**Kick-off: table-top centaur robot for teaching**

The buyer is a university robotics laboratory. It wants a table-top robot with four legs, two arms and a head that carries a depth camera. Students program it to walk, look and handle objects, then take it apart and add their own sensors. We build 20 a year.

**Use**
- It walks on a level, dry bench indoors. A student's program may halt in mid-step, and the robot must then stay standing.
- Shelves hang over the benches: no taller than 600 mm in its working stance. The standing feet fit within 250 x 400 mm.
- One person lifts it: 4.5 kg at most.
- Each hand takes a 50 mm block of up to 100 g from a stand 150 mm high, 150 mm ahead of the shoulder, and holds it there through a demonstration.
- Repairs and additions need hand tools only.

**Power and safety**
- The laboratory's chargers take 11.1 V lithium packs. Allow 90 W for walking, and 0.2 h a charge. The pack is changed without tools. The robot also runs from a 12 V bench supply.
- A stop control, reached from above, cuts all drives and leaves the computer running. It survives a 60 N blow of the hand.

**Given equipment**
- Computer: Raspberry Pi 3 B+, 85 x 56 mm, four M2.5 holes at 58 x 49 mm. Each student group has its own microSD card, changed by hand.
- Depth camera: 90 x 25 x 25 mm, two M3 threads 45 mm apart in its back, and a USB-C port with locking screws 15 mm apart.

**Cost**
Parts, making and any tooling together: at most EUR 6,000 a robot at this volume.

Processes and suppliers are open.

**Design reasoning**

**What the bench asks of the legs**

1. **Load case.** I size the legs for 4.0 kg (39 N). The pieces may come to about 4.1 kg, which would raise the loads below by 2 to 3%. Arms and head stand at the front, so I put the centre of mass 44 mm ahead of the chassis's middle. The ankles stand 132 mm ahead of that middle and 105 mm behind it. With the body drawn 20 mm back, the front pair bears 39 x (105 + 24) / 237 = 21 N. When one front foot lifts, the other takes all of it. A 100 g block in each hand makes this about 25 N.

2. **A slow crawl.** One foot lifts at a time, after the body has moved 38 mm sideways over the other three. A trot would be faster, but would fall when a program halts. The price is speed: 24 mm in 4.6 s.

3. **Five axes a leg and a flat foot.** Three axes and a ball foot would save eight servos. But the knee stands 41 mm ahead of the ankle, and a ball foot puts the whole load under the ankle. Just standing, each front leg bears 39 x (105 + 44) / (2 x 237) = 12 N, and the knee would hold 12 N x 41 mm = 0.49 N m all the time. A driven flat foot moves the pressure about 20 mm forward, so hip, knee and ankle share it: 12 x 20.5 = 0.25 N m. In a step I estimate 0.44 N m at most. Sideways, the 38 mm sway splits in the same way: 21 x 19 = 0.40 N m at each roll axis. The foot is 60 x 100 mm, and its sole reaches 26 mm to each side and 41 mm ahead of the ankle.

**Thirty axes within the price**

4. **One small servo for every limb.** The AX-12A bus servo gives 1.5 N m at stall, and I count on a third of that as lasting. On 11.1 V both fall by 7%, to 1.4 and 0.46 N m. The stronger MX-28T in all 28 places would add 28 x 17 g = 0.5 kg and cost far more. Only pan and tilt get it, because its magnetic encoder aims the camera more finely.

| Axis | Needs, N m | Lasting, N m |
|---|---|---|
| Hip and ankle roll | 0.40 | 0.46 |
| Hip pitch, knee, ankle pitch | 0.44 (estimate) | 0.46 |
| Shoulder, 100 g held 190 mm ahead | 0.41 (estimate) | 0.46 |
| Wrist, hand level | 0.15 | 0.46 |
| Head tilt, about 0.1 kg at 10 mm | 0.01 | 0.8 at 12 V |

   In that hold the elbow stands about 10 mm behind the shoulder, so it carries slightly more, about 0.44 N m by estimate. The claw presses with 0.46 / 0.106 = 4.3 N at the fingertip.

5. **Forks on both sides of the servo.** A link on the horn alone would load the servo's output bearing with every side force. At each limb joint, one link is therefore a fork: one arm on the horn, the other on an acetal bush 8 mm across. A side moment of 1.5 N m becomes 1.5 / 0.0445 = 34 N in each arm. The head is light, and hangs on its horns alone.

6. **Crossed axes at hip and ankle.** Two servos between two side plates and an idler plate make pitch and roll cross in one point. The ankle uses the same block upside down: eight blocks from one set of pieces, except that the idler plates of the rear hips carry two prongs each, which stop the thigh.

**A frame that students can bolt to**

7. **Slotted profile.** A folded sheet chassis would be lighter, but each added sensor would need a drilled hole. I use 20 x 20 aluminium profile with 6 mm slots: a mitred frame of 160 x 260 mm, a 200 mm mast and a 240 mm crossbar. Forks and plates carry M2 holes on an 8 mm grid.

8. **Height.** In the crouch the chassis's top is at 219 mm, the crossbar's at 439 mm and the camera's at 524 mm. The shoulders are at 373 mm. An arm measures 105 + 127.5 + 91 = 324 mm to the grip; a block on the stand is 248 mm away.

**Pack, stop and card within reach**

9. **Pack under the rear.** There it offsets some of the weight in front, and slides out to the rear past a spring tongue. It holds 11.1 V x 2.2 Ah = 24 Wh, or 0.27 h at 90 W. A bench supply plugs into the same XT30 inlet.

10. **Switches on a shelf behind the rear rail.** They face upwards, clear of the legs. The red one cuts the drives; the black one switches off everything.

11. **Card.** The computer's slot lies inside the frame. A ribbon takes it to a push-push socket under the rear floor, open to the left between the legs.

12. **Current.** Thirty stalled servos would draw about 41 A from the pack. The bus board has a 15 A main fuse and an 8 A fuse for each limb. Its controller lowers the torque limits from 14 A and cuts the drives over 18 A.

13. **Leads.** In the limbs, leads that cross a joint run outside the fork, in a bow over its axis, where turning takes up little length. No lead feeds more than two servos: stalled, they draw 2.8 A from the pack or 3.0 A from a 12 V supply, on 3 A plugs.

**Making twenty a year**

- **Forks, plates, trays, struts, fingers, feet:** sintered PA12. The largest family is 16 side plates a robot, 320 a year, which repays no mould. Sintering needs no supports, so nut pockets, tie bridges and keys cost nothing extra.
- **Horn screw holes:** sintered at 2.1 mm and drilled to 2.2 mm in a jig, so the shanks still carry the torque when the nylon has crept.
- **Rails, mast, crossbar:** 6063-T6 profile, sawn and anodised.
- **Head brackets:** 1.5 mm 5052 sheet, laser-cut and folded.
- **Bushes:** turned acetal. **Soles:** laser-cut rubber, 1 mm.
- **Bus board:** FR4.
- **Bought:** servos, computer, camera, pack, switches, connectors, corner brackets, slot nuts and screws.

**Order of assembly**

1. Address and centre the servos.
2. Slide the slot nuts in and close the frame. A ball-ended driver reaches the last four screws.
3. Fit tray, rear floor, computer, bus board and cover.
4. Fit mast, crossbar and the limbs' plates.
5. Build the eight servo blocks aside, plugs in. The two with pronged idler plates are the rear hips.
6. Hang each leg from the hip down, and each arm from the shoulder out. A fork slides over its servo, takes its bush from outside, then its horn screws. Tie the leads.
7. Fit the head and lay its leads.
8. Hang the battery holder with its pack, plug it in and set the joint limits.

For service, a limb comes off in the reverse order with hand tools.

**Check against the brief**

- Stays standing when a program halts: to be tested, with empty and with loaded hands. With both loaded, a halt in a front step would ask about 0.5 N m for longer than the servos can give it, so the controller sets the foot down within 0.4 s and brings the body back: the front legs then need 0.29 of their lasting 0.46 N m. I estimate the centre of mass 22 mm inside the standing ankles, 17 mm with both hands loaded.
- Height 600 mm: met in the working stance, 524 mm, or 538 mm with the camera tilted. Raised forearms can pass 600 mm, so the controller limits shoulders and elbows to angles that keep them below it.
- Feet within 250 x 400 mm: met, 197 x 337 mm, and 361 mm long in mid-stride.
- Mass 4.5 kg: not shown yet. Servos (1.7 kg), profile (0.6 kg) and the other bought pieces without screws (0.6 kg) make 2.9 kg; nylon, screws and leads add about 1.2 kg by estimate. That leaves under a tenth, so the whole parts list must be summed by weight before release.
- Block from the stand: reach met, 248 of 324 mm. The long hold is open: the elbow's 0.44 of 0.46 N m rests on an estimate. That moment is to be worked out from the pieces' weights, and the hold tested for warmth in the shoulder and elbow servos.
- Hand tools: met. Limbs, head and trays are screwed, plugged or tied. A new slot nut slides in at the crossbar's open ends; elsewhere a profile is unscrewed first.
- 11.1 V and 0.2 h: met, 0.27 h at 90 W from the whole charge, or 0.22 h if a fifth is kept back. The 90 W itself is to be tested.
- 12 V bench supply and pack change without tools: met.
- Stop from above: met. That it cuts every drive and leaves the computer on is laid out in the circuit, and to be tested on the first board. The 60 N blow: to be tested.
- Computer, card and camera: met, with the computer's posts at 58 x 49 mm, the camera's screws 45 mm and its plug's screws 15 mm apart, and the card's socket in reach of a hand.
- EUR 6,000: not costed. Quotes for the bought units, all made pieces and the drilling jig, and the hours of assembly, must be added up before release. The small servos, the stock profile and the absence of moulds serve it.

**Trade-offs, and what must be tried before release**

- The leg servos work close to their lasting torque. With both hands loaded, a front step asks about 0.5 N m for 0.6 s, and would ask it for longer if the program halts there. So the bus board's controller sets the lifted foot down when no command has come for 0.1 s, and brings the body back to the middle: each front leg then bears its standing 12 N and about 2 N from the blocks, at 14 x 20.5 = 0.29 N m. From lifting to landing, such a step lasts 0.3 + 0.1 + 0.3 = 0.7 s at most, and the load falls while the body returns in another 0.5 s. This firmware isn't in the model yet, nor are the controller's limits on raised arms and on limbs that could meet: all of it must be written, and tried before any robot goes to students.
- At full reach a 100 g block asks about 0.87 N m of the shoulder, which is for seconds only.
- There are no brakes: when the stop is pressed, the robot sinks on its legs. It should crouch first where there is time. A hand at the pack keeps its room: the battery holder's underside stands at 175 mm, and the hip and ankle blocks meet after 55 mm, which leaves about 120 mm. But the rear left thigh, folded up level, would come within 20 mm of the side rail and could trap a hand at the card. So it stops on its hip's prongs at 55° from plumb, where at least 50 mm stay free above it at the card's socket: room for a flat hand, about 30 mm thick. A fist could still be pressed there, so the card is changed with the black switch off, when the robot has already sunk. The crawl leans the rear thighs to 48° at most. The right one has the same stop, so that the robot does not sink to one side. It costs some of the crouch: the rear goes straight down by about 25 mm only. The front can sink 30 mm further, which tilts the robot by 7°, and the fall is to be tried from mid-step.
- The shut claw holds nothing under 32 mm across.
- Limbs can meet each other or the chassis within their ranges, so the controller checks each command against the angles of the other joints, and refuses one that would bring them together.

design.py (build123d, millimetres) builds the pieces and their assembly, and ends with product, the parts list, where each made piece names the folder of its shop programs. Part 1 of 4:

FILE: design.py
"""Table-top centaur robot: four five-axis legs, two four-axis arms and a pan-tilt depth camera on a T-slot frame."""

import cmath
import math
from collections import defaultdict

from build123d import *


# Fasteners
M2_HOLE, M2_COARSE, M2_SEAT, M2_SEAT_DEPTH = 2.3, 2.6, 4.4, 1.7  # ISO 273 coarse for screws far from their pilot
M2_POCKET = 4.3  # across flats, for a screw's head or a nut
CRUSH_FLATS, CRUSH_D, CRUSH_H = 3.6, 1, 1.2  # three ribs in a nut's pocket; the nut, 4 across, crushes each by 0.2
M25_HOLE, M25_SEAT, M25_CLINCH = 2.8, 5.4, 4.2
M3_HOLE, M3_SEAT = 3.4, 6.4
INSERT_L, M2_INSERT, M25_INSERT, M3_INSERT = 4, 3, 3.5, 4  # heat-set brass, wherever a nut would be shut in
M5_HOLE, M5_SINK = 5.5, 11.2
TAPPING_HOLE, TAPPING_PILOT, TAPPING_SEAT, TAPPING_SEAT_DEPTH = 2.5, 1.8, 4.8, 1.2
GRID = 8  # Bioloid hole grid
WEB = 2  # plastic under each M2 head and nut
SQUARE = [(x, y) for x in (-GRID, GRID) for y in (-GRID, GRID)]
CROSS = [(GRID, 0), (0, GRID), (-GRID, 0), (0, -GRID)]  # Dynamixel horn: M2 on a circle of 16
STAR = [(GRID * math.cos(k * math.pi / 4), GRID * math.sin(k * math.pi / 4)) for k in range(8)]
CENTRE_HOLE, LEAD_IN, BED_CHAMFER, INTERFERENCE = 8, 0.5, 0.5, 0.04
# The horn screws' holes are sintered as pilots, then drilled in a jig to ISO 273 fine, so that the shanks carry a joint's torque when the nylon has crept
HORN_PILOT, HORN_HOLE = 2.1, 2.2
SPIGOT_D, SPIGOT_H, SPIGOT_FLAT, SPIGOT_PLAY, SPIGOT_CHAMFER = 6.8, 1.3, 0.8, 0.2, 0.4  # pilots in the seams of a link
SPIGOT_HOLE, SPIGOT_DEPTH = SPIGOT_D + SPIGOT_PLAY, SPIGOT_H + 0.3

# Servo leads (flat, three cores of AWG 22) and their ties; a tie goes round a bridge of the link
LEAD_T, LEAD_W, TIE_W, TIE_T, TIE_HEAD = 1.3, 3.9, 2.5, 1, (4.5, 3.5, 4)
BRIDGE_W, BRIDGE_T, TIE_WAY, SADDLE_L, SADDLE_H = 4, 2, (3.2, 1.6), 7, 3.5
NEAR_TIE, FAR_TIE, BOW = 15, 41, 4.5  # the bridge of a short or wide fork, and of a long one, from the axis; a loop's height over the horn's arm

# Frame: 20 x 20 profile, slot 6
PROFILE, PROFILE_R, PROFILE_BORE = 20, 1.5, 4.2
SLOT, SLOT_LIP, SLOT_ROOM, SLOT_SIDE, SLOT_DEPTH, SLOT_FLOOR = 6, 1.5, 12, 2.9, 6.1, 5.8
CHASSIS_W, CHASSIS_L, MIDDLE_RAIL_Y, MAST_L, CROSSBAR_L = 160, 260, 15, 200, 240
BAY_X, BAY_Y = CHASSIS_W / 2 - PROFILE, CHASSIS_L / 2 - PROFILE
SIDE_RAIL_X, END_RAIL_Y = BAY_X + PROFILE / 2, BAY_Y + PROFILE / 2
MAST_THREAD, MAST_SCREW_SEAT, MAST_SCREW_DEPTH = 14, 10, 6.5
COVER_L, COVER_T, COVER_BARB, COVER_X, COVER_Z = 24, 0.7, 0.4, 48, 108  # strips that keep the leads in the slots
ANGLE_LEG, ANGLE_T, ANGLE_W, ANGLE_HOLE = 35, 5, 14, 25
ANGLE_PORT, ANGLE_PORT_D, ANGLE_PORT_GAP, ANGLE_BOSS, ANGLE_NOTCH_R = 12.5, 4.2, 3.2, 5, 2.3
ANGLE_NOTCH = (ANGLE_PORT + ANGLE_BOSS, ANGLE_T + ANGLE_NOTCH_R)

# AX-12A servo: the output along z, the case towards -y
AX_CORE, AX_NOSE, AX_NOSE_R, AX_CORE_END, AX_END = 12.25, 11.5, 7, 35.5, 38.5
AX_FACE, AX_BACK, AX_HORN_FACE, AX_HORN_D, AX_SHAFT, AX_IDLER_THREAD = 16, 19.5, 20.5, 22, 8, 7
TAB_X, TAB_Y, TAB_END_Y, TAB_T, TAB_TIP, TAB_W = 13.5, (6.5, 14.5, 22.5, 30.5), 36, 4.7, 15.8, 6.8
AX_TABS = [(s * TAB_X, -y) for s in (-1, 1) for y in TAB_Y] + [(s * GRID, -TAB_END_Y) for s in (-1, 1)]
AX_PAD_X, AX_PAD_Y, AX_PAD = 5.75, -27, (7.5, 10)
SOCKET_X, SOCKET_Y, SOCKET, SOCKET_FLOOR, PLUG_L = 5.4, -16, (9.8, 5), 4.5, 8  # Molex 5264, three pins
AX_SEAM, AX_SEAM_W, AX_CORNER_RIB, AX_NUT_SLOT = 10.6, 0.4, (3.4, 0.9), (1.8, 4.2)
PLUG_RIB_X, PLUG_RIB, SOCKET_GROOVE, SOCKET_WALL = 2.5, (0.8, 1.2), (1, 1.4), (1, 9, 1.5)

# MX-28T servo, placed the same way
MX_CORE, MX_NOSE, MX_CORE_END, MX_END, MX_FLANGE, MX_FLANGE_T = 12.5, 11.5, 32, 38.5, 17.6, 2.5
MX_FACE, MX_COVER, MX_BACK, MX_HORN_FACE, MX_BOSS_T = 14, 15.5, 17.5, 19, 3.7
MX_TAB_X, MX_TAB_Y, MX_END_X, MX_HOLE = 15, (6, -11, -28), 8.5, 2.7  # MX-28: M2.5, the end pair 17 apart
MX_SOCKET_X, MX_SOCKET_Y, MX_SOCKET_Z, MX_SOCKET_BOX = 14.2, -22, -0.5, (14, 11)
MX_HUB_D, MX_HUB_H = 7.8, 2

# Servo brackets and the plates of a hip or ankle block
BRACKET_W, BRACKET_T, EAR_T, EAR_HOLE, EAR_TIP, EAR_LOBE, EAR_PLAY = 25, 2.8, 3, 5.5, 8.6, 1.5, 0.05
EAR_SHOULDER, EAR_SADDLE, BRACKET_BEVEL, BRACKET_NOTCH = 5.6, (2, 4.6), 1.8, (3, 2.4)
BRACKET_PAD, BRACKET_PAD_T = (25, 21.6), 4.4  # the base is thicker between the servo's tab rows
SIDE_MOUNT, END_MOUNT = TAB_X + EAR_HOLE, TAB_END_Y + EAR_HOLE
ROLL_SERVO_Y, PLATE_H, PLATE_EDGE, PLATE_CORNER, WINDOW, WINDOW_SCALLOP = 32.5, 24, 10.3, 2, 8, 8.8
IDLER_FACE, IDLER_BOSS_D, IDLER_BOSS_END, IDLER_BEVEL, IDLER_NOTCH = 18.2, 22, 12.6, 1.2, (3.6, 6)
HIP_STOP, STOP_PAD, STOP_X, STOP_W, STOP_ROOT = 55, (37, 45), 16.5, 5, (16.2, -5, -22)  # a rear thigh stops so many degrees from plumb, with room for a hand above it
KEY_W, KEY_FACE, KEY_RIM = 21.6, 13.8, 1.2  # the side plate's hollow key lies between the roll servo's tabs
PLATE_BAR = (PLATE_H - WINDOW) / 2  # between the side plate's window and its edge
SPACER_T, SPACER_L, SPACER_R, SPACER_NOTCH, SPACER_HOLE_X, SPACER_HOLE_DEPTH, SPACER_BEVEL = 4, 37, 1.5, (4, 4), 6, 4, 0.6
SPACER_POCKET, SPACER_POCKET_Y = (21, 3), 12
BUSH_D, BUSH_L, BUSH_BORE, BUSH_SEAT, BUSH_FLOOR, BUSH_CHAMFER = 8, 6, 3.2, 6, 2, 0.3
BUSH_FLANGE_D, BUSH_FLANGE_T = 10, 1  # stands just outside the fork's arm, and keeps it on the bush under a side load

# Forks: the joint's axis along z, the base towards +x
FORK_GAP, WIDE_GAP, ARM_T, ARM_R, FORK_BORE = 20.5, 36, 3.5, 11.5, 8.3
HORN_SEAT, RING_D, RING_H, BORE_RING_D, SIDE_HOLE = 1.4, 6.2, 0.3, 11, 1.8
CRADLE_R, CRADLE_H, CRADLE_ARC = (11.1, 12.3), 0.8, 110  # the horn's rim stops in it
BOSS_D, BOSS_H, RIB_INSIDE, RIB, TIE_BAR, TIE_SLOT = 6.8, 1.6, 10.8, 5.5, 4.5, 2
SHORT_REACH, LONG_REACH, WIDE_REACH, OFFSET_REACH, OFFSET = 26, 52.5, 29, 23, 14.5
SHORT_W, LONG_W, WIDE_W, THIGH_RIB, SHIN_RIB, WIDE_RIB = 25.6, 27.5, 28, 13.5, 7, 6
REAR_RIB = 2.4  # low, so that thigh and shin swing 30 degrees back past the roll servo
BASE_WINDOW = (7, 11)  # between the thigh's keys
THIGH_KEYS, THIGH_KEY_T = (6, 3.5), 2  # unlike, so that the knee fork goes on one way only
BEVEL, WIDE_BEVEL, RIB_R, WIDE_GUSSET = (5, 5.5), (8, 7), 4, 6
WIDE_FORK_Y = ROLL_SERVO_Y + AX_HORN_FACE - WIDE_GAP

# Foot, about the middle of its fork
FOOT_W, FOOT_TOE, FOOT_HEEL, FOOT_TAPER, HEEL_W, FOOT_R = 60, 62, 38, 11, 34, 9
FOOT_H, FOOT_FLOOR, FOOT_RIM, FOOT_FLANK_R, HEEL_R = 8, 3, 3, 25, 3
TOE_HOLES = [(x, -40) for x in range(-16, 17, 2 * GRID)] + [(x, -52) for x in range(-16, 17, GRID)]
FOOT_SCREWS = [(x, y) for x in (-GRID, GRID) for y in (-2 * GRID, 2 * GRID)]
FOOT_RELIEF = 1.2  # the floor is thinner over the holes of the pad, where it does not meet the ground
FOOT_KEY = 2  # it only clocks the foot, and is free along it
RIM_HOLES, RIM_BOSS_D = [(s * 27.5, y) for s in (-1, 1) for y in (-52, 4)], 4.4
PAD_T, PAD_INSET, PAD_HOLES = 1, 4, [(0, 0, 41), (0, -39, 26)]  # x, y, diameter; the first leaves the foot's screws free

# Plates between the profiles and the limbs
PLATE_T, PLATE_EDGE_R, PLATE_CORNER_R, PLATE_OVERHANG = 5, 1.5, 2.5, 0.5
HIP_X, HIP_FORK_Y = 68.5, 118.5
HIP_PLATE, HIP_PLATE_ARM, HIP_PLATE_SCREWS = 54, 24, (27.5, 45)
HIP_POCKET, HIP_POCKET_DEPTH = (11, 11), 3  # in the corner, on the side of the rails
ADAPTER_L, ADAPTER_W, ADAPTER_X, SHOULDER_X = 85, 25, 86, 94
ADAPTER_HOLES, ADAPTER_SCREWS = (-34, -17, 22, 34), (-34, 22)
SHOULDER_TIE = 3 * GRID  # from the servo's middle, on the horn's side
NECK_SCREWS, NECK_STEP, NECK_TIP_T = (-34, -17, 0), 33, 1.8

# Arms
STRUT_L, STRUT_PLATE, STRUT_PLATE_T, STRUT_DEEP, STRUT_WIDE, STRUT_RIB, STRUT_ROOT = 60, 25, 4, 12.5, 12, 6.8, 1.4
STRUT_PLATE_R, STRUT_EDGE, STRUT_CREASE, STRUT_OFFSET = 1.8, 1.2, 1.5, 3.5
FINGER_T, FINGER_PLATE_W, FINGER_PLATE_T, FINGER_TIP_D, FINGER_EDGE, FINGER_TIP_EDGE = 6, 25.4, 4, 7.6, 1.8, 1.5
MOVING_PLATE_H, MOVING_HOLE_Z, MOVING_FINGER_Z = 16, 4, (4, -20)
MOVING_BACK = [(2, 12.5), (27, 3.5), (47, -16), (57, -39), (59, -62), (57.5, -86)]
MOVING_INSIDE = [(2, -12.5), (20, -17.5), (33, -26.5), (44, -38.5), (51.5, -56), (52.5, -86)]
MOVING_TIP = (54.5, -86.5)
FIXED_PLATE_H, FIXED_FINGER_Z = 22, -2
FIXED_BACK = [(3.5, -11), (9.5, 6), (15, 26), (15, 46), (8, 68), (-5, 89.5)]
FIXED_INSIDE = [(0.5, 11), (7, 28), (8, 46), (2, 66), (-9.5, 86.5)]
FIXED_TIP = (-7.5, 88.5)

# Head
PAN_SERVO_Z, HEAD_W, HEAD_EDGE_R, HEAD_SEAT_DEPTH = 18, 25, 1.8, 2
PAN_END, PAN_STEP_X, PAN_STEP_T, PAN_DROP, PAN_TAIL, TILT_X = 38, 46.5, 4, 12, 88.5, 69.5
PAN_WALL_HOLE, PAN_WALL_HOLE_D = (7, -3.9), 3.8
SHEET_T, SHEET_R, FOLD_W, FLANGE_L, FLANGE_H, FLANGE_R = 1.5, 1.5, 26, 30, 8.5, 1
FOLD_NUTS = [(x, y) for x in (-GRID, GRID) for y in (0, GRID)]
FOLD_HOLES, FLANGE_HOLE_X, SMALL_HOLE = [(x, y) for x in (-10, 10) for y in (-5, -9)], 12.5, 2
HOLDER_BACK, HOLDER_L, HOLDER_NOSE_R, HOLDER_END_R = 19, 89.5, 7, 9
HOLDER_HOLES, HOLDER_HOLE_D = [(x, z) for x in range(16, 81, GRID) for z in (-9, 9)], 2.8
CAMERA_X, CAMERA, CAMERA_FRONT, CAMERA_D, CAMERA_BAND = 53, (90, 25), (83, 19), 25, 13
CAMERA_GLASS, CAMERA_SEAM, CAMERA_SEAM_Y = (81.5, 17.5), 0.4, -11.5
CAMERA_SCREWS, CAMERA_PORT_X, CAMERA_PORT_Y, LOCK_PITCH = 45, 43, -9, 15  # two M3 as on the RealSense D400; USB-C dual screw lock
CAMERA_PAD, CAMERA_PAD_Y, CAMERA_VENTS = (58, 11), -12, [s * x for s in (-1, 1) for x in range(7, 26, 3)]
USB_BODY, USB_LOCK_L, USB_L = [(0, 10), (11, 10), (11, 6), (17, 4.8), (23, 4.2), (23, -4.2), (17, -4.8), (11, -6), (11, -10), (0, -10)], 11, 27
USB_T, USB_GRIP, USB_GRIP_DEPTH = 7, [(1.5, 5.5), (8, 5.5), (12, 3), (12, -3), (8, -5.5), (1.5, -5.5)], 0.6

# Trays, measured from the middle of the chassis's underside
TRAY_X, TRAY_Y, TRAY_T, TRAY_R, TRAY_RIM, TRAY_TOP = (-49, 33), (-104, 4.7), 1.5, 3, 2, 1
TRAY_WINDOW, TRAY_WINDOW_Y, TRAY_TAB_W, POST_D = (70, 21), -87.5, 14, 8
TRAY_SCREWS = [(0, -END_RAIL_Y), (-18, MIDDLE_RAIL_Y), (18, MIDDLE_RAIL_Y)]
PI, PI_T, PI_X, PI_Y = (56, 85), 1.4, -3, -45
PI_HOLES = [(x, y) for x in (-24.5, 24.5) for y in (-19, 39)]  # Raspberry Pi: 58 x 49
PI_HEADER, PI_PITCH, PI_PIN, PI_USB_X, PI_JACK_Y = (24.5, 10), 2.54, 0.8, (1, 19), -44.5
CARD, CARD_OUT, CARD_SLOT, CARD_PLUG_L, CARD_NOTCH = (11, 15, 0.8), 2.5, (12, 13, 1.4), 22, 14  # microSD
CARD_SOCKET, CARD_MOUTH, CARD_RIM = (20, 26, 4.5), (50, 44), 1.5  # the far end of the card's extension lead, under the rear floor
HEADER_BASE, HEADER_PLUG_ROWS, HEADER_PLUG_H, KEY_PIN = 2.5, 5, 14, 7  # pin 7 is cut off and its hole in the plug is blind
USB_A, USB_A_DEPTH, USB_A_BODY, USB_A_NECK, USB_A_Z = (12, 4.5, 12), 9, (16, 8, 7), (5.5, 10), 12  # USB type A, angled upwards
USB_A_BACK = USB_A[2] - USB_A_DEPTH + USB_A_BODY[2]
DECK_T, DECK_PLAY, DECK_TAB_X, DECK_TAB_W, DECK_LAP, DECK_SCREW_X = 2.8, 0.3, 53.2, 12.6, 6, 9
DECK_HOLES = [(0, 107), *[(s * x, y) for s in (-1, 1) for x, y in ((22, 107), (27, 99), (40, 94), (40, 107))]]
DECK_PORTS, DECK_PORT_D = [(s * 21.5, 100) for s in (-1, 1)], 4.5
DECK_RECESS, DECK_RECESS_Y, DECK_RECESS_DEPTH = (112, 40), 52.5, 1.5
DECK_POCKET, DECK_POCKET_AT = (17, 21), (19.5, 85)  # over the pack, as deep as the recess
DECK_RIB_X, DECK_RIB_T, DECK_RAMP, TAIL_W, DECK_TIE = 8, 2, 10, 32, (50, 68)
LOOP_X, LOOP_Y, LOOP_T, LOOP_SLOT = 33.5, (76, 92), 1.2, (8, 3.2)
SHELF, SHELF_TOP, SHELF_T, SHELF_RIM, SHELF_SKIRT, SHELF_RIB_T = (104, 26), 9, 2, 1.5, 8.5, 3  # behind the rear rail
SWITCH_X, SWITCH_Y = 39, 146  # one on each side of the pack
SWITCH_HOLE, SWITCH_BODY, SWITCH_DEPTH, SWITCH_BARB = (19.2, 12.9), (18.7, 12.4), 11, 0.6  # snap-in rocker, panel 2 thick
SWITCH_TAB_X, SWITCH_TAB_END, SWITCH_TAB, FLAG, FLAG_REACH = 3.5, 17, (0.8, 4.8), (3, 10.5, 8.5), 7
BOX_X, BOX_FRONT, BOX_STEP, BOX_H, BOX_WALL, BOX_R = 41, 73, 97, 24.6, 2, 1.8
BAR, BAR_NOSE, BAR_RAMP = (76, 6, 4), 0.8, 35  # high enough to stop the pack
BAR_PEGS, BAR_PEG_D, BAR_PEG_SLOT = [(-28, 0), (28, 0)], 3, 1.5  # one in a hole, one in a slot
# The pack over its wrap: three pouch cells 505075 (75 x 50 x 5), and beyond their tabs 20 for the protection board and the leads' joints
BATTERY, BATTERY_R, BATTERY_PLAY = (52, 96, 16), 2, 0.5
PACK_FRONT, PACK_FLOOR = BOX_FRONT + BAR[1] + BATTERY_PLAY, BOX_WALL - BOX_H
PACK_REAR, PACK_TOP = PACK_FRONT + BATTERY[1], PACK_FLOOR + BATTERY[2]
GUIDE_X, GUIDE_T, GUIDE_H, GUIDE_END, GUIDE_MOUTH = BATTERY[0] / 2 + BATTERY_PLAY, 1.5, 8, 165, (0.6, 3)  # they end short, so that fingers grip the pack
BOX_SCREWS, BOX_LUG = [(s * 42, 85) for s in (-1, 1)], (6, 8, 7.5)
POST_SCREWS, BOX_POST = [(s * (GUIDE_X + 3), 135.5) for s in (-1, 1)], (6, 5.4)  # the holder's tail hangs from the shelf
BOX_VENT, BOX_VENT_X, BOX_VENT_Y, TAIL_VENT, TAIL_VENT_X = (2, 34), range(-24, 25, 4), 101, (7, 34), 19.5
TONGUE_W, TONGUE_ROOT, TONGUE_GAP, BARB_L, BARB_H = 24, 142, 0.8, 8, 4
BATTERY_PAD, BATTERY_PAD_R, BATTERY_PAD_T, BATTERY_PAD_Y, PAD_ROOM = (24, 18), 3, 3, 141, 2  # foam, squeezed to 2 under two ribs

# Bus board and its cover, measured from the board's middle with the parts upwards
BOARD, BOARD_T, BOARD_R, BOARD_AT, BOARD_LIFT, BOARD_HOLE = (80, 84), 1.6, 3, (-8, -34), 2.5, 2.7
BOARD_HOLES = [(x, y) for x in (-36, 36) for y in (-38, 38)]
PORT_X, PORT_Y = (1, 34), [-33 + 13.5 * k for k in range(4)]
PORTS = {name: (PORT_X[column], PORT_Y[row], 90 - 180 * column) for name, column, row in (
    ("left arm", 0, 0), ("head", 0, 1), ("front left", 0, 2), ("rear left", 0, 3), ("right arm", 1, 1), ("front right", 1, 2), ("rear right", 1, 3))}
VH_PITCH, VH_PIN, VH_HOLE, VH_W, VH_BASE, VH_TOP, VH_Y = 3.96, 1.14, 1.7, 11.8, 3.2, 16.5, (-4.8, 2, 3.7, 5.6)  # JST VH, three pins
PACK_INLET, XT30, XT30_REACH, XT30_GRIP, XT30_PITCH, XT30_HOLE = (0.5, 29.5), (9.9, 9, 5.2), 13.1, 7, 5, 1.9  # Amass XT30
PI_PORT, XH, XH_REACH, XH_GRIP = (-31.5, -6), (12.4, 7, 6.1), 9.2, 2.5  # JST XH, four pins
MAIN_FUSE, TERMINAL, TERMINAL_PITCH, BUZZER, LAMP = (3, 22), (20, 37), 5.08, (-22, 34), (-16, 23.5)
HOOD_T, HOOD_PLAY, HOOD_H, HOOD_SKIRT, HOOD_EAVES, HOOD_RIDGE, HOOD_EAR, HOOD_EAR_T = 1.2, 0.3, 12.2, 3.8, 4.6, (-18, -32), 3.2, 2
PORT_WINDOW, FUSE_WINDOW, TERMINAL_WINDOW, HOOD_VENT = (13, 14), (17.5, 8), (22, 13), (2, 14)
HOOD_VENTS = [(x, -20) for x in (-26, -22, -18, -14)] + [(x, 23) for x in (27, 31, 35)]

# Stance, in degrees from plumb; the forearm and hand from level
THIGH_LEAN, SHIN_LEAN, UPPER_ARM_LEAN, FOREARM_RISE, HAND_RISE = 40, 43, 52, 0, 5
STRIDE, STEP_LIFT, SWAY = 24, 18, 38
# Each step: the leg, how far the body stands back, where the head looks, and the seconds for the body's shift
CRAWL = (("rear left", -15, 30, 0.5), ("front left", 20, 60, 0.5), ("rear right", -20, 0, 0.7), ("front right", 5, -60, 0.5))


def outline(plane, corners, radius=0):
    with BuildSketch(plane) as sketch:
        Polygon(*corners, align=None)
        if radius:
            fillet(sketch.vertices(), radius)
    return sketch.sketch


def circles(plane, points, d):
    with BuildSketch(plane) as sketch:
        with Locations(*points):
            Circle(d / 2)
    return sketch.sketch


def hexagons(plane, points, flats, turn=0):
    with BuildSketch(plane) as sketch:
        with Locations(*points):
            RegularPolygon(flats / 2, 6, major_radius=False, rotation=turn)
    return sketch.sketch


def rectangles(plane, points, size, radius=0):
    with BuildSketch(plane) as sketch:
        with Locations(*points):
            RectangleRounded(*size, radius) if radius else Rectangle(*size)
    return sketch.sketch


def level(z):
    return Plane.XY.offset(z)


def front(y):
    """The plane at y that looks towards -y; its axes are x and z."""
    return Plane.XZ.offset(-y)


def side(x):
    """The plane at x that looks towards +x; its axes are y and z."""
    return Plane.YZ.offset(x)


def mirrored(half):
    """A closed outline from the half of it that has x > 0."""
    return half + [(-x, y) for x, y in reversed(half)]


def flatted(plane, d, flats):
    """A round with a flat in each of those directions."""
    with BuildSketch(plane) as sketch:
        Circle(d / 2)
        for turn in flats:
            with PolarLocations(d - SPIGOT_FLAT, 1, turn):
                Rectangle(d, d, mode=Mode.SUBTRACT)
    return sketch.sketch


def spigot(section, way):
    """A pilot with a lead-in, raised from a face."""
    with BuildPart() as pilot:
        extrude(section, SPIGOT_H, dir=way)
        chamfer([edge for face in pilot.faces().group_by(Axis((0, 0, 0), way))[-1] for edge in face.edges()], SPIGOT_CHAMFER)
    return pilot.part


def crush_ribs(plane, points, turn=0):
    """A rib on every other flat of each nut's pocket."""
    with BuildSketch(plane) as sketch:
        with Locations(*points):
            with PolarLocations((CRUSH_FLATS + CRUSH_D) / 2, 3, turn + 30):
                Circle(CRUSH_D / 2)
    return sketch.sketch


def tie_way(plane, depth):
    """Two slots, and the room behind the bridge between them. The plane is the bridge's face; the leads run along its x."""
    with BuildPart() as cutter:
        extrude(rectangles(plane, [(0, 0)], (TIE_WAY[0], BRIDGE_W + 2 * TIE_WAY[1])), -depth)
        extrude(rectangles(plane, [(0, 0)], (TIE_WAY[0], BRIDGE_W)), -BRIDGE_T, mode=Mode.SUBTRACT)
    return cutter.part


def saddle(plane, root):
    """A bridge that stands on a face, and reaches root into it."""
    with BuildPart() as part:
        extrude(rectangles(plane, [(0, 0)], (SADDLE_L, BRIDGE_W)), -SADDLE_H - root)
        add(tie_way(plane, SADDLE_H), mode=Mode.SUBTRACT)
    return part.part


# ---------------------------------------------------------------- frame


def profile_section():
    face = PROFILE / 2
    slot = mirrored([(SLOT / 2, face + 1), (SLOT / 2, face - SLOT_LIP), (SLOT_ROOM / 2, face - SLOT_LIP), (SLOT_ROOM / 2, face - SLOT_SIDE), (SLOT_FLOOR / 2, face - SLOT_DEPTH)])
    with BuildSketch() as section:
        RectangleRounded(PROFILE, PROFILE, PROFILE_R)
        Circle(PROFILE_BORE / 2, mode=Mode.SUBTRACT)
        with PolarLocations(0, 4):
            Polygon(*slot, align=None, mode=Mode.SUBTRACT)
    return section.sketch


def mitred_rail(length):
    """Along z, with its long side towards +x."""
    with BuildPart() as rail:
        extrude(profile_section(), length / 2 + 1, both=True)
        for end in (-1, 1):
            split(bisect_by=Plane((0, 0, end * (length - PROFILE) / 2), z_dir=(1, 0, -end)), keep=Keep.TOP)
    return rail.part


def make_side_rail():
    return mitred_rail(CHASSIS_L)


def make_end_rail():
    return mitred_rail(CHASSIS_W)


def make_middle_rail():
    with BuildPart() as rail:
        extrude(profile_section(), BAY_X, both=True)
    return rail.part


def make_mast():
    with BuildPart() as mast:
        extrude(profile_section(), MAST_L / 2, both=True)
        extrude(circles(level(MAST_L / 2), [(0, 0)], 5), -MAST_THREAD, mode=Mode.SUBTRACT)
    return mast.part


def make_crossbar():
    with BuildPart() as bar:
        extrude(profile_section(), CROSSBAR_L / 2, both=True)
        with Locations(side(PROFILE / 2)):
            CounterBoreHole(M5_HOLE / 2, MAST_SCREW_SEAT / 2, MAST_SCREW_DEPTH)
    return bar.part


def corner_bracket_section():
    u, v = ANGLE_NOTCH
    with BuildSketch() as section:
        Polygon((0, 0), (ANGLE_LEG, 0), (ANGLE_LEG, ANGLE_T), (u, ANGLE_T), (u, ANGLE_PORT), (ANGLE_PORT, u), (ANGLE_T, u), (ANGLE_T, ANGLE_LEG), (0, ANGLE_LEG), align=None)
        with Locations((ANGLE_PORT, ANGLE_PORT)):
            Circle(ANGLE_BOSS)
            Circle(ANGLE_PORT_D / 2, mode=Mode.SUBTRACT)
            Rectangle(2 * ANGLE_BOSS, ANGLE_PORT_GAP, rotation=45, align=(Align.MIN, Align.CENTER), mode=Mode.SUBTRACT)
        with Locations((u, v), (v, u)):
            Circle(ANGLE_NOTCH_R, mode=Mode.SUBTRACT)
    return section.sketch


def make_corner_bracket():
    with BuildPart() as bracket:
        extrude(corner_bracket_section(), ANGLE_W / 2, both=True)
        extrude(circles(front(ANGLE_T), [(ANGLE_HOLE, 0)], M5_HOLE), ANGLE_T, mode=Mode.SUBTRACT)
        extrude(circles(side(0), [(ANGLE_HOLE, 0)], M5_HOLE), ANGLE_T, mode=Mode.SUBTRACT)
    return bracket.part


def hip_plate_inserts():
    """From the chassis's corner; the same about the diagonal, so that one plate fits all four corners."""
    near = CHASSIS_W / 2 - HIP_X - GRID
    rows = [near + 2 * GRID * k for k in range(3)]
    return [(x, y) for x in rows for y in rows if min(x, y) < HIP_PLATE_ARM]


def hip_plate_screws():
    return [point for far in HIP_PLATE_SCREWS for point in ((PROFILE / 2, far), (far, PROFILE / 2))]


def make_hip_plate():
    """An L under a corner of the chassis; z = 0 lies on the rails, the fork on its top."""
    edge, pilot = -PLATE_OVERHANG, [(CHASSIS_W / 2 - HIP_X, CHASSIS_L / 2 - HIP_FORK_Y)]
    with BuildPart() as plate:
        extrude(outline(Plane.XY, [(edge, edge), (HIP_PLATE, edge), (HIP_PLATE, HIP_PLATE_ARM), (HIP_PLATE_ARM, HIP_PLATE_ARM), (HIP_PLATE_ARM, HIP_PLATE), (edge, HIP_PLATE)], PLATE_CORNER_R), PLATE_T)
        fillet(plate.faces().sort_by(Axis.Z)[-1].edges(), PLATE_EDGE_R)
        chamfer(plate.faces().sort_by(Axis.Z)[0].edges(), BED_CHAMFER)
        with Locations(*[(x, y, PLATE_T) for x, y in hip_plate_screws()]):
            CounterSinkHole(M5_HOLE / 2, M5_SINK / 2, counter_sink_angle=90)
        extrude(circles(Plane.XY, hip_plate_inserts(), M2_INSERT), PLATE_T, mode=Mode.SUBTRACT)
        extrude(rectangles(Plane.XY, pilot, HIP_POCKET, PLATE_CORNER_R), HIP_POCKET_DEPTH, mode=Mode.SUBTRACT)
        add(spigot(circles(level(PLATE_T), pilot, SPIGOT_D), (0, 0, 1)))
    return plate.part


def make_shoulder_plate():
    """z = 0 lies on the crossbar."""
    grid, middle = [(GRID * k, y) for k in range(-4, 5) for y in (-GRID, GRID)], SHOULDER_X - ADAPTER_X
    inserts = [(middle + x, y) for x, y in SQUARE]
    bridges = [(middle + s * SHOULDER_TIE, s * GRID) for s in (-1, 1)]  # one for the left arm's leads, one for the right's
    with BuildPart() as plate:
        with BuildSketch():
            SlotOverall(ADAPTER_L, ADAPTER_W)
        extrude(amount=PLATE_T)
        fillet(plate.faces().sort_by(Axis.Z)[-1].edges(), PLATE_EDGE_R)
        chamfer(plate.faces().sort_by(Axis.Z)[0].edges(), BED_CHAMFER)
        with Locations(*[(x, 0, PLATE_T) for x in ADAPTER_HOLES]):
            CounterSinkHole(M5_HOLE / 2, M5_SINK / 2, counter_sink_angle=90)
        extrude(circles(Plane.XY, [point for point in grid if point not in bridges], M2_HOLE), PLATE_T, mode=Mode.SUBTRACT)
        for x, y in bridges:
            add(tie_way(Plane((x, y, PLATE_T), (0, 1, 0), (0, 0, 1)), PLATE_T), mode=Mode.SUBTRACT)
        extrude(hexagons(Plane.XY, [point for point in grid if point not in inserts], M2_POCKET), PLATE_T - WEB, mode=Mode.SUBTRACT)
        extrude(hexagons(Plane.XY, inserts, M2_POCKET), PLATE_T - INSERT_L, mode=Mode.SUBTRACT)
        extrude(circles(Plane.XY, inserts, M2_INSERT), PLATE_T, mode=Mode.SUBTRACT)
        extrude(flatted(Plane((middle, 0, PLATE_T)), SPIGOT_HOLE, [90]), -SPIGOT_DEPTH, mode=Mode.SUBTRACT)
    return plate.part


def make_neck_plate():
    """x runs up from the crossbar's middle; z = 0 lies on mast and crossbar."""
    top = PROFILE / 2 + PAN_SERVO_Z
    rows, screws = [(top - GRID * k, y) for k in range(2, 8) for y in (-GRID, GRID)], [(top - y, x) for x, y in FOLD_NUTS]
    with BuildPart() as plate:
        with BuildSketch():
            SlotOverall(ADAPTER_L, ADAPTER_W)
        extrude(amount=PLATE_T)
        fillet(plate.faces().sort_by(Axis.Z)[-1].edges(), PLATE_EDGE_R)
        # the tip is thinner, so that the pan bracket swings past it with 2 to spare
        extrude(rectangles(level(NECK_TIP_T), [(NECK_STEP + ADAPTER_W / 2, 0)], (ADAPTER_W, ADAPTER_W + 2)), PLATE_T, mode=Mode.SUBTRACT)
        with Locations(*[(x, 0, PLATE_T) for x in NECK_SCREWS]):
            CounterSinkHole(M5_HOLE / 2, M5_SINK / 2, counter_sink_angle=90)
        extrude(circles(Plane.XY, rows, M2_HOLE), PLATE_T, mode=Mode.SUBTRACT)
        extrude(hexagons(level(WEB), rows, M2_POCKET), PLATE_T, mode=Mode.SUBTRACT)
        with Locations(*[(x, y, PLATE_T) for x, y in screws]):
            CounterBoreHole(M25_HOLE / 2, M25_SEAT / 2, HEAD_SEAT_DEPTH, PLATE_T)
        add(spigot(circles(Plane.XY, [(top, 0)], CENTRE_HOLE - SPIGOT_PLAY), (0, 0, -1)))
    return plate.part


def tray_posts():
    """The computer's, and the bus board's, which hangs with its parts downwards."""
    return [(PI_X + x, PI_Y + y) for x, y in PI_HOLES], [(BOARD_AT[0] - x, BOARD_AT[1] + y) for x, y in BOARD_HOLES]


def make_front_tray():
    """A pan with a rim; the computer stands in it, and it shields the solder side of the bus board under it"""
    pi_posts, board_posts = tray_posts()
    middle, (width, length) = (sum(TRAY_X) / 2, sum(TRAY_Y) / 2), (far - near for near, far in (TRAY_X, TRAY_Y))
    with BuildPart() as tray:
        extrude(rectangles(level(-PLATE_T), [middle], (width, length), TRAY_R), PLATE_T + TRAY_TOP)
        extrude(rectangles(level(TRAY_T - PLATE_T), [middle], (width - 2 * TRAY_RIM, length - 2 * TRAY_RIM), TRAY_R - TRAY_RIM), PLATE_T, mode=Mode.SUBTRACT)
        extrude(rectangles(Plane.XY, [(middle[0], TRAY_WINDOW_Y)], TRAY_WINDOW, TRAY_R), -PLATE_T, mode=Mode.SUBTRACT)
        # the card's extension lead leaves through the rim, under the middle rail
        extrude(rectangles(level(TRAY_T - PLATE_T), [(PI_X, TRAY_Y[1])], (CARD_NOTCH, 4 * TRAY_RIM)), PLATE_T, mode=Mode.SUBTRACT)
        for x, y in TRAY_SCREWS:
            root = TRAY_Y[0] + 2 * TRAY_RIM if y < 0 else TRAY_Y[1] - 2 * TRAY_RIM
            extrude(rectangles(Plane.XY, [(x, (y + root) / 2)], (TRAY_TAB_W, abs(y - root))), -PLATE_T)
        extrude(circles(Plane.XY, TRAY_SCREWS, TRAY_TAB_W), -PLATE_T)
        extrude(circles(Plane.XY, pi_posts, POST_D), -PLATE_T)
        extrude(circles(level(-PLATE_T - BOARD_LIFT), board_posts, POST_D), INSERT_L + 2)
        extrude(circles(Plane.XY, pi_posts, M25_INSERT), -PLATE_T, mode=Mode.SUBTRACT)
        extrude(circles(level(-PLATE_T - BOARD_LIFT), board_posts, M25_INSERT), INSERT_L + 1, mode=Mode.SUBTRACT)
        with Locations(*[Plane((x, y, -PLATE_T), z_dir=(0, 0, -1)) for x, y in TRAY_SCREWS]):
            CounterSinkHole(M5_HOLE / 2, M5_SINK / 2, PLATE_T, 90)
    return tray.part


def deck_screws():
    return [(s * DECK_TAB_X, MIDDLE_RAIL_Y) for s in (-1, 1)] + [(s * DECK_SCREW_X, END_RAIL_Y) for s in (-1, 1)]


def deck_tie(s):
    return Plane((s * DECK_TIE[0], DECK_TIE[1], DECK_RECESS_DEPTH - SADDLE_H), (0, 1, 0), (0, 0, -1))


def make_rear_floor():
    bay_front, tail = MIDDLE_RAIL_Y + PROFILE / 2, CHASSIS_L / 2 + DECK_PLAY
    tab_front, shelf, rib = MIDDLE_RAIL_Y - GRID, [(0, tail + SHELF[1] / 2)], PACK_TOP + PAD_ROOM
    socket = [(CARD_MOUTH[0] - CARD_SOCKET[1] / 2, CARD_MOUTH[1])]
    with BuildPart() as floor:
        extrude(outline(Plane.XY, mirrored([(BAY_X - DECK_PLAY, bay_front + DECK_PLAY), (BAY_X - DECK_PLAY, BAY_Y - DECK_PLAY)]), TRAY_R), DECK_T)
        extrude(rectangles(Plane.XY, [(0, DECK_RECESS_Y)], DECK_RECESS, TRAY_R), DECK_RECESS_DEPTH, mode=Mode.SUBTRACT)
        extrude(rectangles(Plane.XY, [(s * DECK_POCKET_AT[0], DECK_POCKET_AT[1]) for s in (-1, 1)], DECK_POCKET, TRAY_R), DECK_RECESS_DEPTH, mode=Mode.SUBTRACT)
        # a rim round the card's socket takes the push on the card
        extrude(rectangles(Plane.XY, socket, (CARD_SOCKET[1] + 2 * CARD_RIM, CARD_SOCKET[0] + 2 * CARD_RIM), 1), DECK_RECESS_DEPTH)
        extrude(rectangles(Plane.XY, socket, (CARD_SOCKET[1] + 2 * DECK_PLAY, CARD_SOCKET[0] + 2 * DECK_PLAY)), DECK_RECESS_DEPTH, mode=Mode.SUBTRACT)
        # tabs under the middle and rear rails
        extrude(rectangles(Plane.XY, [(s * DECK_TAB_X, (tab_front + bay_front + DECK_LAP) / 2) for s in (-1, 1)], (DECK_TAB_W, bay_front + DECK_LAP - tab_front), TRAY_R), -PLATE_T)
        extrude(outline(Plane.XY, mirrored([(TAIL_W / 2, BAY_Y - DECK_LAP), (TAIL_W / 2, tail + SHELF_RIM)])), -PLATE_T)
        # the rear tab rises to a shelf, where both switches face upwards, away from the legs
        extrude(rectangles(level(SHELF_TOP), shelf, SHELF, TRAY_R), -SHELF_SKIRT)
        extrude(rectangles(level(SHELF_TOP - SHELF_T), shelf, [size - 2 * SHELF_T for size in SHELF], TRAY_R - SHELF_T), -SHELF_SKIRT, mode=Mode.SUBTRACT)
        extrude(rectangles(Plane.XY, [(0, tail + SHELF_RIM / 2)], (TAIL_W, SHELF_RIM)), SHELF_TOP)
        extrude(rectangles(level(SHELF_TOP), [(s * SWITCH_X, SWITCH_Y) for s in (-1, 1)], SWITCH_HOLE), -SHELF_T, mode=Mode.SUBTRACT)
        extrude(circles(level(SHELF_TOP), POST_SCREWS, TAPPING_HOLE), -SHELF_T, mode=Mode.SUBTRACT)
        for s in (-1, 1):
            # the shelf's rib has a lead-in, and presses on the battery's pad; the floor's rib keeps the pack behind its bar
            near, far, ramp = tail + SHELF_RIM, tail + SHELF[1] - SHELF_RIM, BATTERY_PAD_Y + BATTERY_PAD[1] / 2
            web = [(near, rib), (ramp, rib), (far, rib + BATTERY_PAD_T), (far, SHELF_TOP), (near, SHELF_TOP)]
            extrude(outline(side(s * DECK_RIB_X), web), DECK_RIB_T / 2, both=True)
            # a second rib, at the tab's edge, takes a blow on the switch
            extrude(outline(side(s * (TAIL_W - SHELF_RIB_T) / 2), web), SHELF_RIB_T / 2, both=True)
            extrude(outline(side(s * DECK_RIB_X), [(BOX_FRONT, 0), (BOX_FRONT + DECK_RAMP, -PLATE_T), (BAY_Y, -PLATE_T), (BAY_Y, 0)]), DECK_RIB_T / 2, both=True)
            # two loops keep the switch's leads beside the pack, and a rear leg's leads are tied to the saddle
            loops = [(s * LOOP_X, y) for y in LOOP_Y]
            extrude(rectangles(Plane.XY, loops, (LOOP_SLOT[0] + 2 * LOOP_T, 2 * LOOP_T)), -LOOP_SLOT[1] - LOOP_T)
            extrude(rectangles(Plane.XY, loops, (LOOP_SLOT[0], 2 * LOOP_T)), -LOOP_SLOT[1], mode=Mode.SUBTRACT)
            add(saddle(deck_tie(s), 0))
        with Locations(*[Plane((x, y, -PLATE_T), z_dir=(0, 0, -1)) for x, y in deck_screws()]):
            CounterSinkHole(M5_HOLE / 2, M5_SINK / 2, PLATE_T, 90)
        extrude(circles(Plane.XY, DECK_HOLES, M2_HOLE), DECK_T, mode=Mode.SUBTRACT)
        extrude(circles(Plane.XY, DECK_PORTS, DECK_PORT_D), DECK_T, mode=Mode.SUBTRACT)
        with Locations(*[(x, y, DECK_T) for x, y in BOX_SCREWS]):
            CounterBoreHole(TAPPING_HOLE / 2, TAPPING_SEAT / 2, TAPPING_SEAT_DEPTH, DECK_T)
    return floor.part


def make_battery_holder():
    """A shallow box under the rear floor, open to the front. Its floor runs on as a tail, where the pack slides in between two guides and over a spring tongue."""
    inside, edge, bottom, catch = BOX_X - BOX_WALL, GUIDE_X + GUIDE_T, level(-BOX_H), PACK_REAR + BATTERY_PLAY
    ramp = (BARB_H - BAR_NOSE) / math.tan(math.radians(BAR_RAMP))
    with BuildPart() as holder:
        extrude(outline(Plane.XY, mirrored([(BOX_X, BOX_FRONT), (BOX_X, BOX_STEP)])), -BOX_H)
        fillet(holder.edges().filter_by(Axis.Y).group_by(Axis.Z)[0], BOX_R)
        extrude(rectangles(Plane.XY, BOX_SCREWS, BOX_LUG[:2], 1), -BOX_LUG[2])
        extrude(outline(Plane.XY, mirrored([(inside, BOX_FRONT), (inside, BOX_STEP)])), PACK_FLOOR, mode=Mode.SUBTRACT)
        # the tail, its guides with their lead-in, and its posts
        extrude(outline(bottom, mirrored([(inside, BOX_STEP), (edge, BOX_STEP + inside - edge), (edge, GUIDE_END)])), BOX_WALL)
        for s in (-1, 1):
            guide = [(GUIDE_X, PACK_FRONT), (edge, PACK_FRONT), (edge, GUIDE_END), (GUIDE_X + GUIDE_MOUTH[0], GUIDE_END), (GUIDE_X, GUIDE_END - GUIDE_MOUTH[1])]
            extrude(outline(level(PACK_FLOOR), [(s * x, y) for x, y in guide]), GUIDE_H, dir=(0, 0, 1))
        extrude(rectangles(bottom, POST_SCREWS, BOX_POST, 1), BOX_H + SHELF_TOP - SHELF_T)
        # the tongue; a finger presses its barb down to let the pack out
        extrude(outline(side(0), [(GUIDE_END, -BOX_H), (catch + BARB_L, -BOX_H), (catch + BARB_L, PACK_FLOOR + BAR_NOSE), (catch + BARB_L - ramp, PACK_FLOOR + BARB_H),
                                  (catch, PACK_FLOOR + BARB_H), (catch, PACK_FLOOR), (GUIDE_END, PACK_FLOOR)]), TONGUE_W / 2, both=True)
        extrude(rectangles(bottom, [(s * (TONGUE_W + TONGUE_GAP) / 2, (TONGUE_ROOT + GUIDE_END) / 2) for s in (-1, 1)], (TONGUE_GAP, GUIDE_END - TONGUE_ROOT)), BOX_WALL, mode=Mode.SUBTRACT)
        extrude(rectangles(bottom, [(x, BOX_VENT_Y) for x in BOX_VENT_X], BOX_VENT, 0.9), BOX_WALL, mode=Mode.SUBTRACT)
        extrude(rectangles(bottom, [(s * TAIL_VENT_X, BATTERY_PAD_Y) for s in (-1, 1)], TAIL_VENT, TRAY_R), BOX_WALL, mode=Mode.SUBTRACT)
        with BuildSketch(Plane((0, BOX_FRONT + BAR[1] / 2, -BOX_H))):
            with Locations(BAR_PEGS[0]):
                Circle((BAR_PEG_D + SPIGOT_PLAY) / 2)
            with Locations(BAR_PEGS[1]):
                SlotCenterToCenter(BAR_PEG_SLOT, BAR_PEG_D + SPIGOT_PLAY)
        extrude(amount=BOX_WALL, mode=Mode.SUBTRACT)
        extrude(circles(Plane.XY, BOX_SCREWS, TAPPING_PILOT), -BOX_LUG[2], mode=Mode.SUBTRACT)
        extrude(circles(level(SHELF_TOP - SHELF_T), POST_SCREWS, TAPPING_PILOT), -BOX_LUG[2], mode=Mode.SUBTRACT)
    return holder.part


def make_battery_bar():
    """The pack's front stop; the pack's leads pass over it."""
    half, ramp = BAR[1] / 2, (BAR[2] - BAR_NOSE) / math.tan(math.radians(BAR_RAMP))
    with BuildPart() as bar:
        extrude(outline(side(0), [(-half, 0), (half, 0), (half, BAR[2]), (ramp - half, BAR[2]), (-half, BAR_NOSE)]), BAR[0] / 2, both=True)
        add(spigot(circles(Plane.XY, BAR_PEGS, BAR_PEG_D), (0, 0, -1)))
    return bar.part


def make_battery_pad():
    """Keeps the pack down and off the screw heads above it, and lets it swell"""
    with BuildPart() as pad:
        extrude(rectangles(Plane.XY, [(0, 0)], BATTERY_PAD, BATTERY_PAD_R), BATTERY_PAD_T)
    return pad.part

def make_bus_board():
    with BuildPart() as board:
        extrude(rectangles(Plane.XY, [(0, 0)], BOARD, BOARD_R), BOARD_T)
        extrude(circles(Plane.XY, BOARD_HOLES, BOARD_HOLE), BOARD_T, mode=Mode.SUBTRACT)
        # for the pins of the sockets, which are pieces of their own
        extrude(circles(Plane.XY, [(x, y + k * VH_PITCH) for x, y, _ in PORTS.values() for k in (-1, 0, 1)], VH_HOLE), BOARD_T, mode=Mode.SUBTRACT)
        extrude(circles(Plane.XY, [(PACK_INLET[0] + s * XT30_PITCH / 2, PACK_INLET[1]) for s in (-1, 1)], XT30_HOLE), BOARD_T, mode=Mode.SUBTRACT)
    return board.part


def hood(inset):
    """The cover's outside, or the room in it; the roof slopes to the front and to one side, and steps down to a screw at each corner."""
    x, y = (size / 2 + HOOD_PLAY + HOOD_T - inset for size in BOARD)
    top, eaves, ear = HOOD_H - inset, HOOD_EAVES - inset, 2 * (HOOD_EAR + inset)
    with BuildPart() as part:
        extrude(outline(front(0), [(-x, -HOOD_SKIRT), (x, -HOOD_SKIRT), (x, top), (HOOD_RIDGE[0], top), (-x, eaves)]), y, both=True)
        extrude(outline(side(0), [(-y, -HOOD_SKIRT), (y, -HOOD_SKIRT), (y, top), (HOOD_RIDGE[1], top), (-y, eaves)]), x, both=True, mode=Mode.INTERSECT)
        corners = [(u + math.copysign(GRID / 2, u), v + math.copysign(GRID / 2, v)) for u, v in BOARD_HOLES]
        extrude(rectangles(level(0 if inset else HOOD_EAR_T), corners, (ear + GRID, ear + GRID), 1 + inset), HOOD_H, mode=Mode.SUBTRACT)
    return part.part


def make_board_cover():
    """z = 0 lies on the board's face. Only plugs, the fuse and the terminal block look out of it"""
    ports = [(x - math.copysign(1, turn), y) for x, y, turn in PORTS.values()]
    with BuildPart() as cover:
        add(hood(0))
        add(hood(HOOD_T), mode=Mode.SUBTRACT)
        extrude(circles(Plane.XY, BOARD_HOLES, M25_HOLE), HOOD_EAR_T, mode=Mode.SUBTRACT)
        extrude(rectangles(level(VH_BASE), ports, PORT_WINDOW), HOOD_H, mode=Mode.SUBTRACT)
        extrude(rectangles(Plane.XY, [MAIN_FUSE], FUSE_WINDOW, 1), HOOD_H, mode=Mode.SUBTRACT)
        extrude(rectangles(Plane.XY, [(TERMINAL[0], TERMINAL[1] + 1)], TERMINAL_WINDOW), HOOD_H, both=True, mode=Mode.SUBTRACT)
        extrude(rectangles(level(XT30[2] + 1), [(PACK_INLET[0], BOARD[1] / 2)], (XT30[0] + 2, 2 * XT30_GRIP)), -HOOD_H, mode=Mode.SUBTRACT)
        extrude(rectangles(Plane.XY, [(PI_PORT[0] - XH_REACH, PI_PORT[1])], (2 * XH[1] + 2, XH[0] + 2)), HOOD_H, both=True, mode=Mode.SUBTRACT)
        extrude(rectangles(Plane.XY, HOOD_VENTS, HOOD_VENT, 0.9), HOOD_H, mode=Mode.SUBTRACT)
        extrude(circles(Plane.XY, [(BUZZER[0], BUZZER[1] - 2), LAMP], M3_HOLE), HOOD_H, mode=Mode.SUBTRACT)
    return cover.part


# ---------------------------------------------------------------- forks and brackets


def tangent_point(point, turn):
    """Where a line from the point touches the round end of a fork's arm."""
    angle = math.atan2(point[1], point[0]) + turn * math.acos(ARM_R / math.hypot(*point))
    return ARM_R * math.cos(angle), ARM_R * math.sin(angle)


def arm_outline(corners):
    """The corners run clockwise, from the round end and back to it."""
    first, last = tangent_point(corners[0], 1), tangent_point(corners[-1], -1)
    with BuildSketch() as arm:
        with BuildLine():
            Polyline(first, *corners, last)
            ThreePointArc(last, (-ARM_R, 0), first)
        make_face()
    return arm.sketch


def u_section(y, reach, half, bevel):
    """A fork seen along y, with bevelled corners at its base."""
    return outline(front(y), [(-20, -half), (reach - bevel[0], -half), (reach, bevel[1] - half), (reach, half - bevel[1]), (reach - bevel[0], half), (-20, half)])


def rib_room(y, reach, half, gusset):
    """The room between a rib and the arms, with a straight gusset or a radius in each corner."""
    with BuildSketch(front(y)) as room:
        Polygon((-20, -half), (reach, -half), (reach, half), (-20, half), align=None)
        corners = room.vertices().group_by(Axis.X)[-1]
        chamfer(corners, gusset) if gusset else fillet(corners, RIB_R)
    return room.sketch


def cradle(z, toward):
    """An arc on the inside of the horn's arm, on the side of the base."""
    start = math.radians(toward - CRADLE_ARC / 2)
    plane = Plane((0, 0, 0), x_dir=(math.cos(start), math.sin(start), 0), z_dir=(math.sin(start), -math.cos(start), 0))
    with BuildPart() as arc:
        revolve(outline(plane, [(CRADLE_R[0], z - CRADLE_H), (CRADLE_R[1], z - CRADLE_H), (CRADLE_R[1], z), (CRADLE_R[0], z)]), Axis.Z, CRADLE_ARC)
    return arc.part


def arm_lead_in(corners, z):
    """A chamfer round the inner edge of an arm's end, so that the servo slides in."""
    first, last = Vector(tangent_point(corners[0], 1)), Vector(tangent_point(corners[-1], -1))
    plane, out = Plane((0, 0, 0), x_dir=first, z_dir=(first.Y, -first.X, 0)), math.copysign(2 * LEAD_IN, z)
    with BuildPart() as cutter:
        revolve(outline(plane, [(ARM_R - LEAD_IN, z), (ARM_R + LEAD_IN, z), (ARM_R + LEAD_IN, z + out)]), Axis.Z, math.degrees(math.atan2(last.Y, last.X) - math.atan2(first.Y, first.X)) % 360)
    return cutter.part


def mouth(plane, half, floor, rim):
    """A room between two cheeks, from floor to rim, with a lead-in at the rim."""
    way = math.copysign(LEAD_IN, rim - floor)
    return outline(plane, mirrored([(half, floor), (half, rim - way), (half + 2 * LEAD_IN, rim + way)]))


def fork(corners, reach, side_holes, openings, nuts=(), gap=FORK_GAP, bevel=BEVEL, middle=0, ribs=(RIB, RIB), rib_gusset=0, rows=2, base_window=False, hole=M2_HOLE, tie=0):
    """Two arms with the horn's holes, and a ribbed base with pockets on the grid; middle is the base's y, and the horn's arm is the upper one."""
    outside, floor = gap + ARM_T, reach - WEB
    grid = [(middle + y, GRID * k) for y in (-GRID, GRID) for k in range(-rows, rows + 1)] + [(middle, z) for z in (-GRID, GRID) if not base_window]
    gusset = bevel[0] - 1.5
    with BuildPart() as part:
        extrude(arm_outline(corners), outside, both=True)
        extrude(u_section(0, reach, outside, bevel), 40, both=True, mode=Mode.INTERSECT)
        extrude(u_section(middle, floor, gap, (gusset, gusset)), RIB_INSIDE, both=True, mode=Mode.SUBTRACT)
        for way, rib in zip((-1, 1), ribs):
            extrude(rib_room(middle + way * RIB_INSIDE, reach - rib, gap, rib_gusset), -way * 30, mode=Mode.SUBTRACT)
        extrude(circles(side(floor), grid, BOSS_D), -BOSS_H)
        extrude(hexagons(side(floor), grid, M2_POCKET, 30), -gusset - 1, mode=Mode.SUBTRACT)
        if nuts:
            extrude(crush_ribs(side(floor), nuts, 30), -CRUSH_H)
        extrude(circles(side(floor), grid, hole), WEB, mode=Mode.SUBTRACT)
        for opening in openings:
            extrude(opening, -WEB - BOSS_H, mode=Mode.SUBTRACT)
        # a cable window in each corner, and a slot for a cable tie beside it
        extrude(rectangles(side(floor), [(middle, s * (gap + TIE_BAR / 2)) for s in (-1, 1)], (WINDOW + 0.5, 3 * TIE_BAR)), -bevel[0], mode=Mode.SUBTRACT)
        extrude(rectangles(side(reach), [(middle, s * (gap - TIE_BAR - TIE_SLOT / 2)) for s in (-1, 1)], (WINDOW - 2, TIE_SLOT)), -WEB - gusset, mode=Mode.SUBTRACT)
        for way in (-1, 1):
            extrude(circles(level(way * outside), CROSS, RING_D), way * RING_H)
            extrude(circles(level(way * (outside - HORN_SEAT)), CROSS, M2_SEAT), way * ARM_T, mode=Mode.SUBTRACT)
        extrude(circles(Plane.XY, CROSS, HORN_PILOT), outside, both=True, mode=Mode.SUBTRACT)
        with Locations(level(outside), Plane((0, 0, -outside), z_dir=(0, 0, -1))):
            CounterSinkHole(FORK_BORE / 2, FORK_BORE / 2 + BUSH_CHAMFER, ARM_T, 90)
        for way in (-1, 1):
            add(arm_lead_in(corners, way * gap), mode=Mode.SUBTRACT)
        if side_holes:
            for way in (-1, 1):
                extrude(circles(level(way * outside), side_holes, SIDE_HOLE), -way * ARM_T, mode=Mode.SUBTRACT)
        if tie:
            add(tie_way(Plane((tie, 0, outside)), ARM_T), mode=Mode.SUBTRACT)
        add(cradle(gap, math.degrees(math.atan2(middle, reach))))
    return part.part


def straight_arm(start, reach, width):
    return [(start, width / 2), (reach, width / 2), (reach, -width / 2), (start, -width / 2)]


def side_holes(*steps):
    return [(GRID * k, y) for k in steps for y in (-GRID, GRID)]


def base_window(reach, middle=0):
    return rectangles(side(reach), [(middle, 0)], BASE_WINDOW, LEAD_IN)


def thigh_keys(reach, middle=0, play=0):
    with BuildSketch(side(reach)) as keys:
        for s, width in zip((1, -1), THIGH_KEYS):
            with Locations((middle, s * (BASE_WINDOW[1] + THIGH_KEY_T) / 2)):
                Rectangle(width + play, THIGH_KEY_T + play)
    return keys.sketch


def make_short_fork():
    return fork(straight_arm(2 * GRID, SHORT_REACH, SHORT_W), SHORT_REACH, side_holes(2), [flatted(side(SHORT_REACH), SPIGOT_HOLE, [0])], CROSS, tie=NEAR_TIE)


def make_thigh_fork():
    with BuildPart() as thigh:
        add(fork(straight_arm(2 * GRID, LONG_REACH, LONG_W), LONG_REACH, side_holes(2, 4), [base_window(LONG_REACH)], SQUARE, ribs=(REAR_RIB, THIGH_RIB), base_window=True, tie=FAR_TIE))
        add(spigot(thigh_keys(LONG_REACH), (1, 0, 0)))
    return thigh.part


def make_shin_fork():
    return fork(straight_arm(2 * GRID, LONG_REACH, LONG_W), LONG_REACH, side_holes(2, 4), [flatted(side(LONG_REACH), SPIGOT_HOLE, [0])], SQUARE, ribs=(SHIN_RIB, REAR_RIB), tie=FAR_TIE)


def make_wide_fork():
    openings = circles(side(WIDE_REACH), [(0, z) for z in (-WIDE_FORK_Y, 0, WIDE_FORK_Y)], SPIGOT_HOLE)
    with BuildSketch() as ring:
        Circle(BORE_RING_D / 2)
        Circle(FORK_BORE / 2 + BUSH_CHAMFER, mode=Mode.SUBTRACT)
    with BuildPart() as wide:
        add(fork(straight_arm(GRID, WIDE_REACH, WIDE_W), WIDE_REACH, [], [openings], FOOT_SCREWS, WIDE_GAP, WIDE_BEVEL, ribs=(WIDE_RIB, WIDE_RIB), rib_gusset=WIDE_GUSSET, rows=3, hole=M2_COARSE, tie=NEAR_TIE))
        for way in (-1, 1):
            extrude(level(way * (WIDE_GAP + ARM_T)) * ring.sketch, way * RING_H)
    return wide.part


def make_offset_fork():
    shoulder, half = OFFSET_REACH - BEVEL[0], BRACKET_W / 2
    corners = [(shoulder, half + 1.5 - OFFSET), (OFFSET_REACH, half - OFFSET), (OFFSET_REACH, -half - OFFSET), (shoulder, -half - 1 - OFFSET), (5, -half - 1 - OFFSET)]
    openings = [base_window(OFFSET_REACH, -OFFSET), thigh_keys(OFFSET_REACH, -OFFSET, SPIGOT_PLAY)]
    return fork(corners, OFFSET_REACH, [(GRID, -2 * GRID)], openings, middle=-OFFSET, base_window=True)
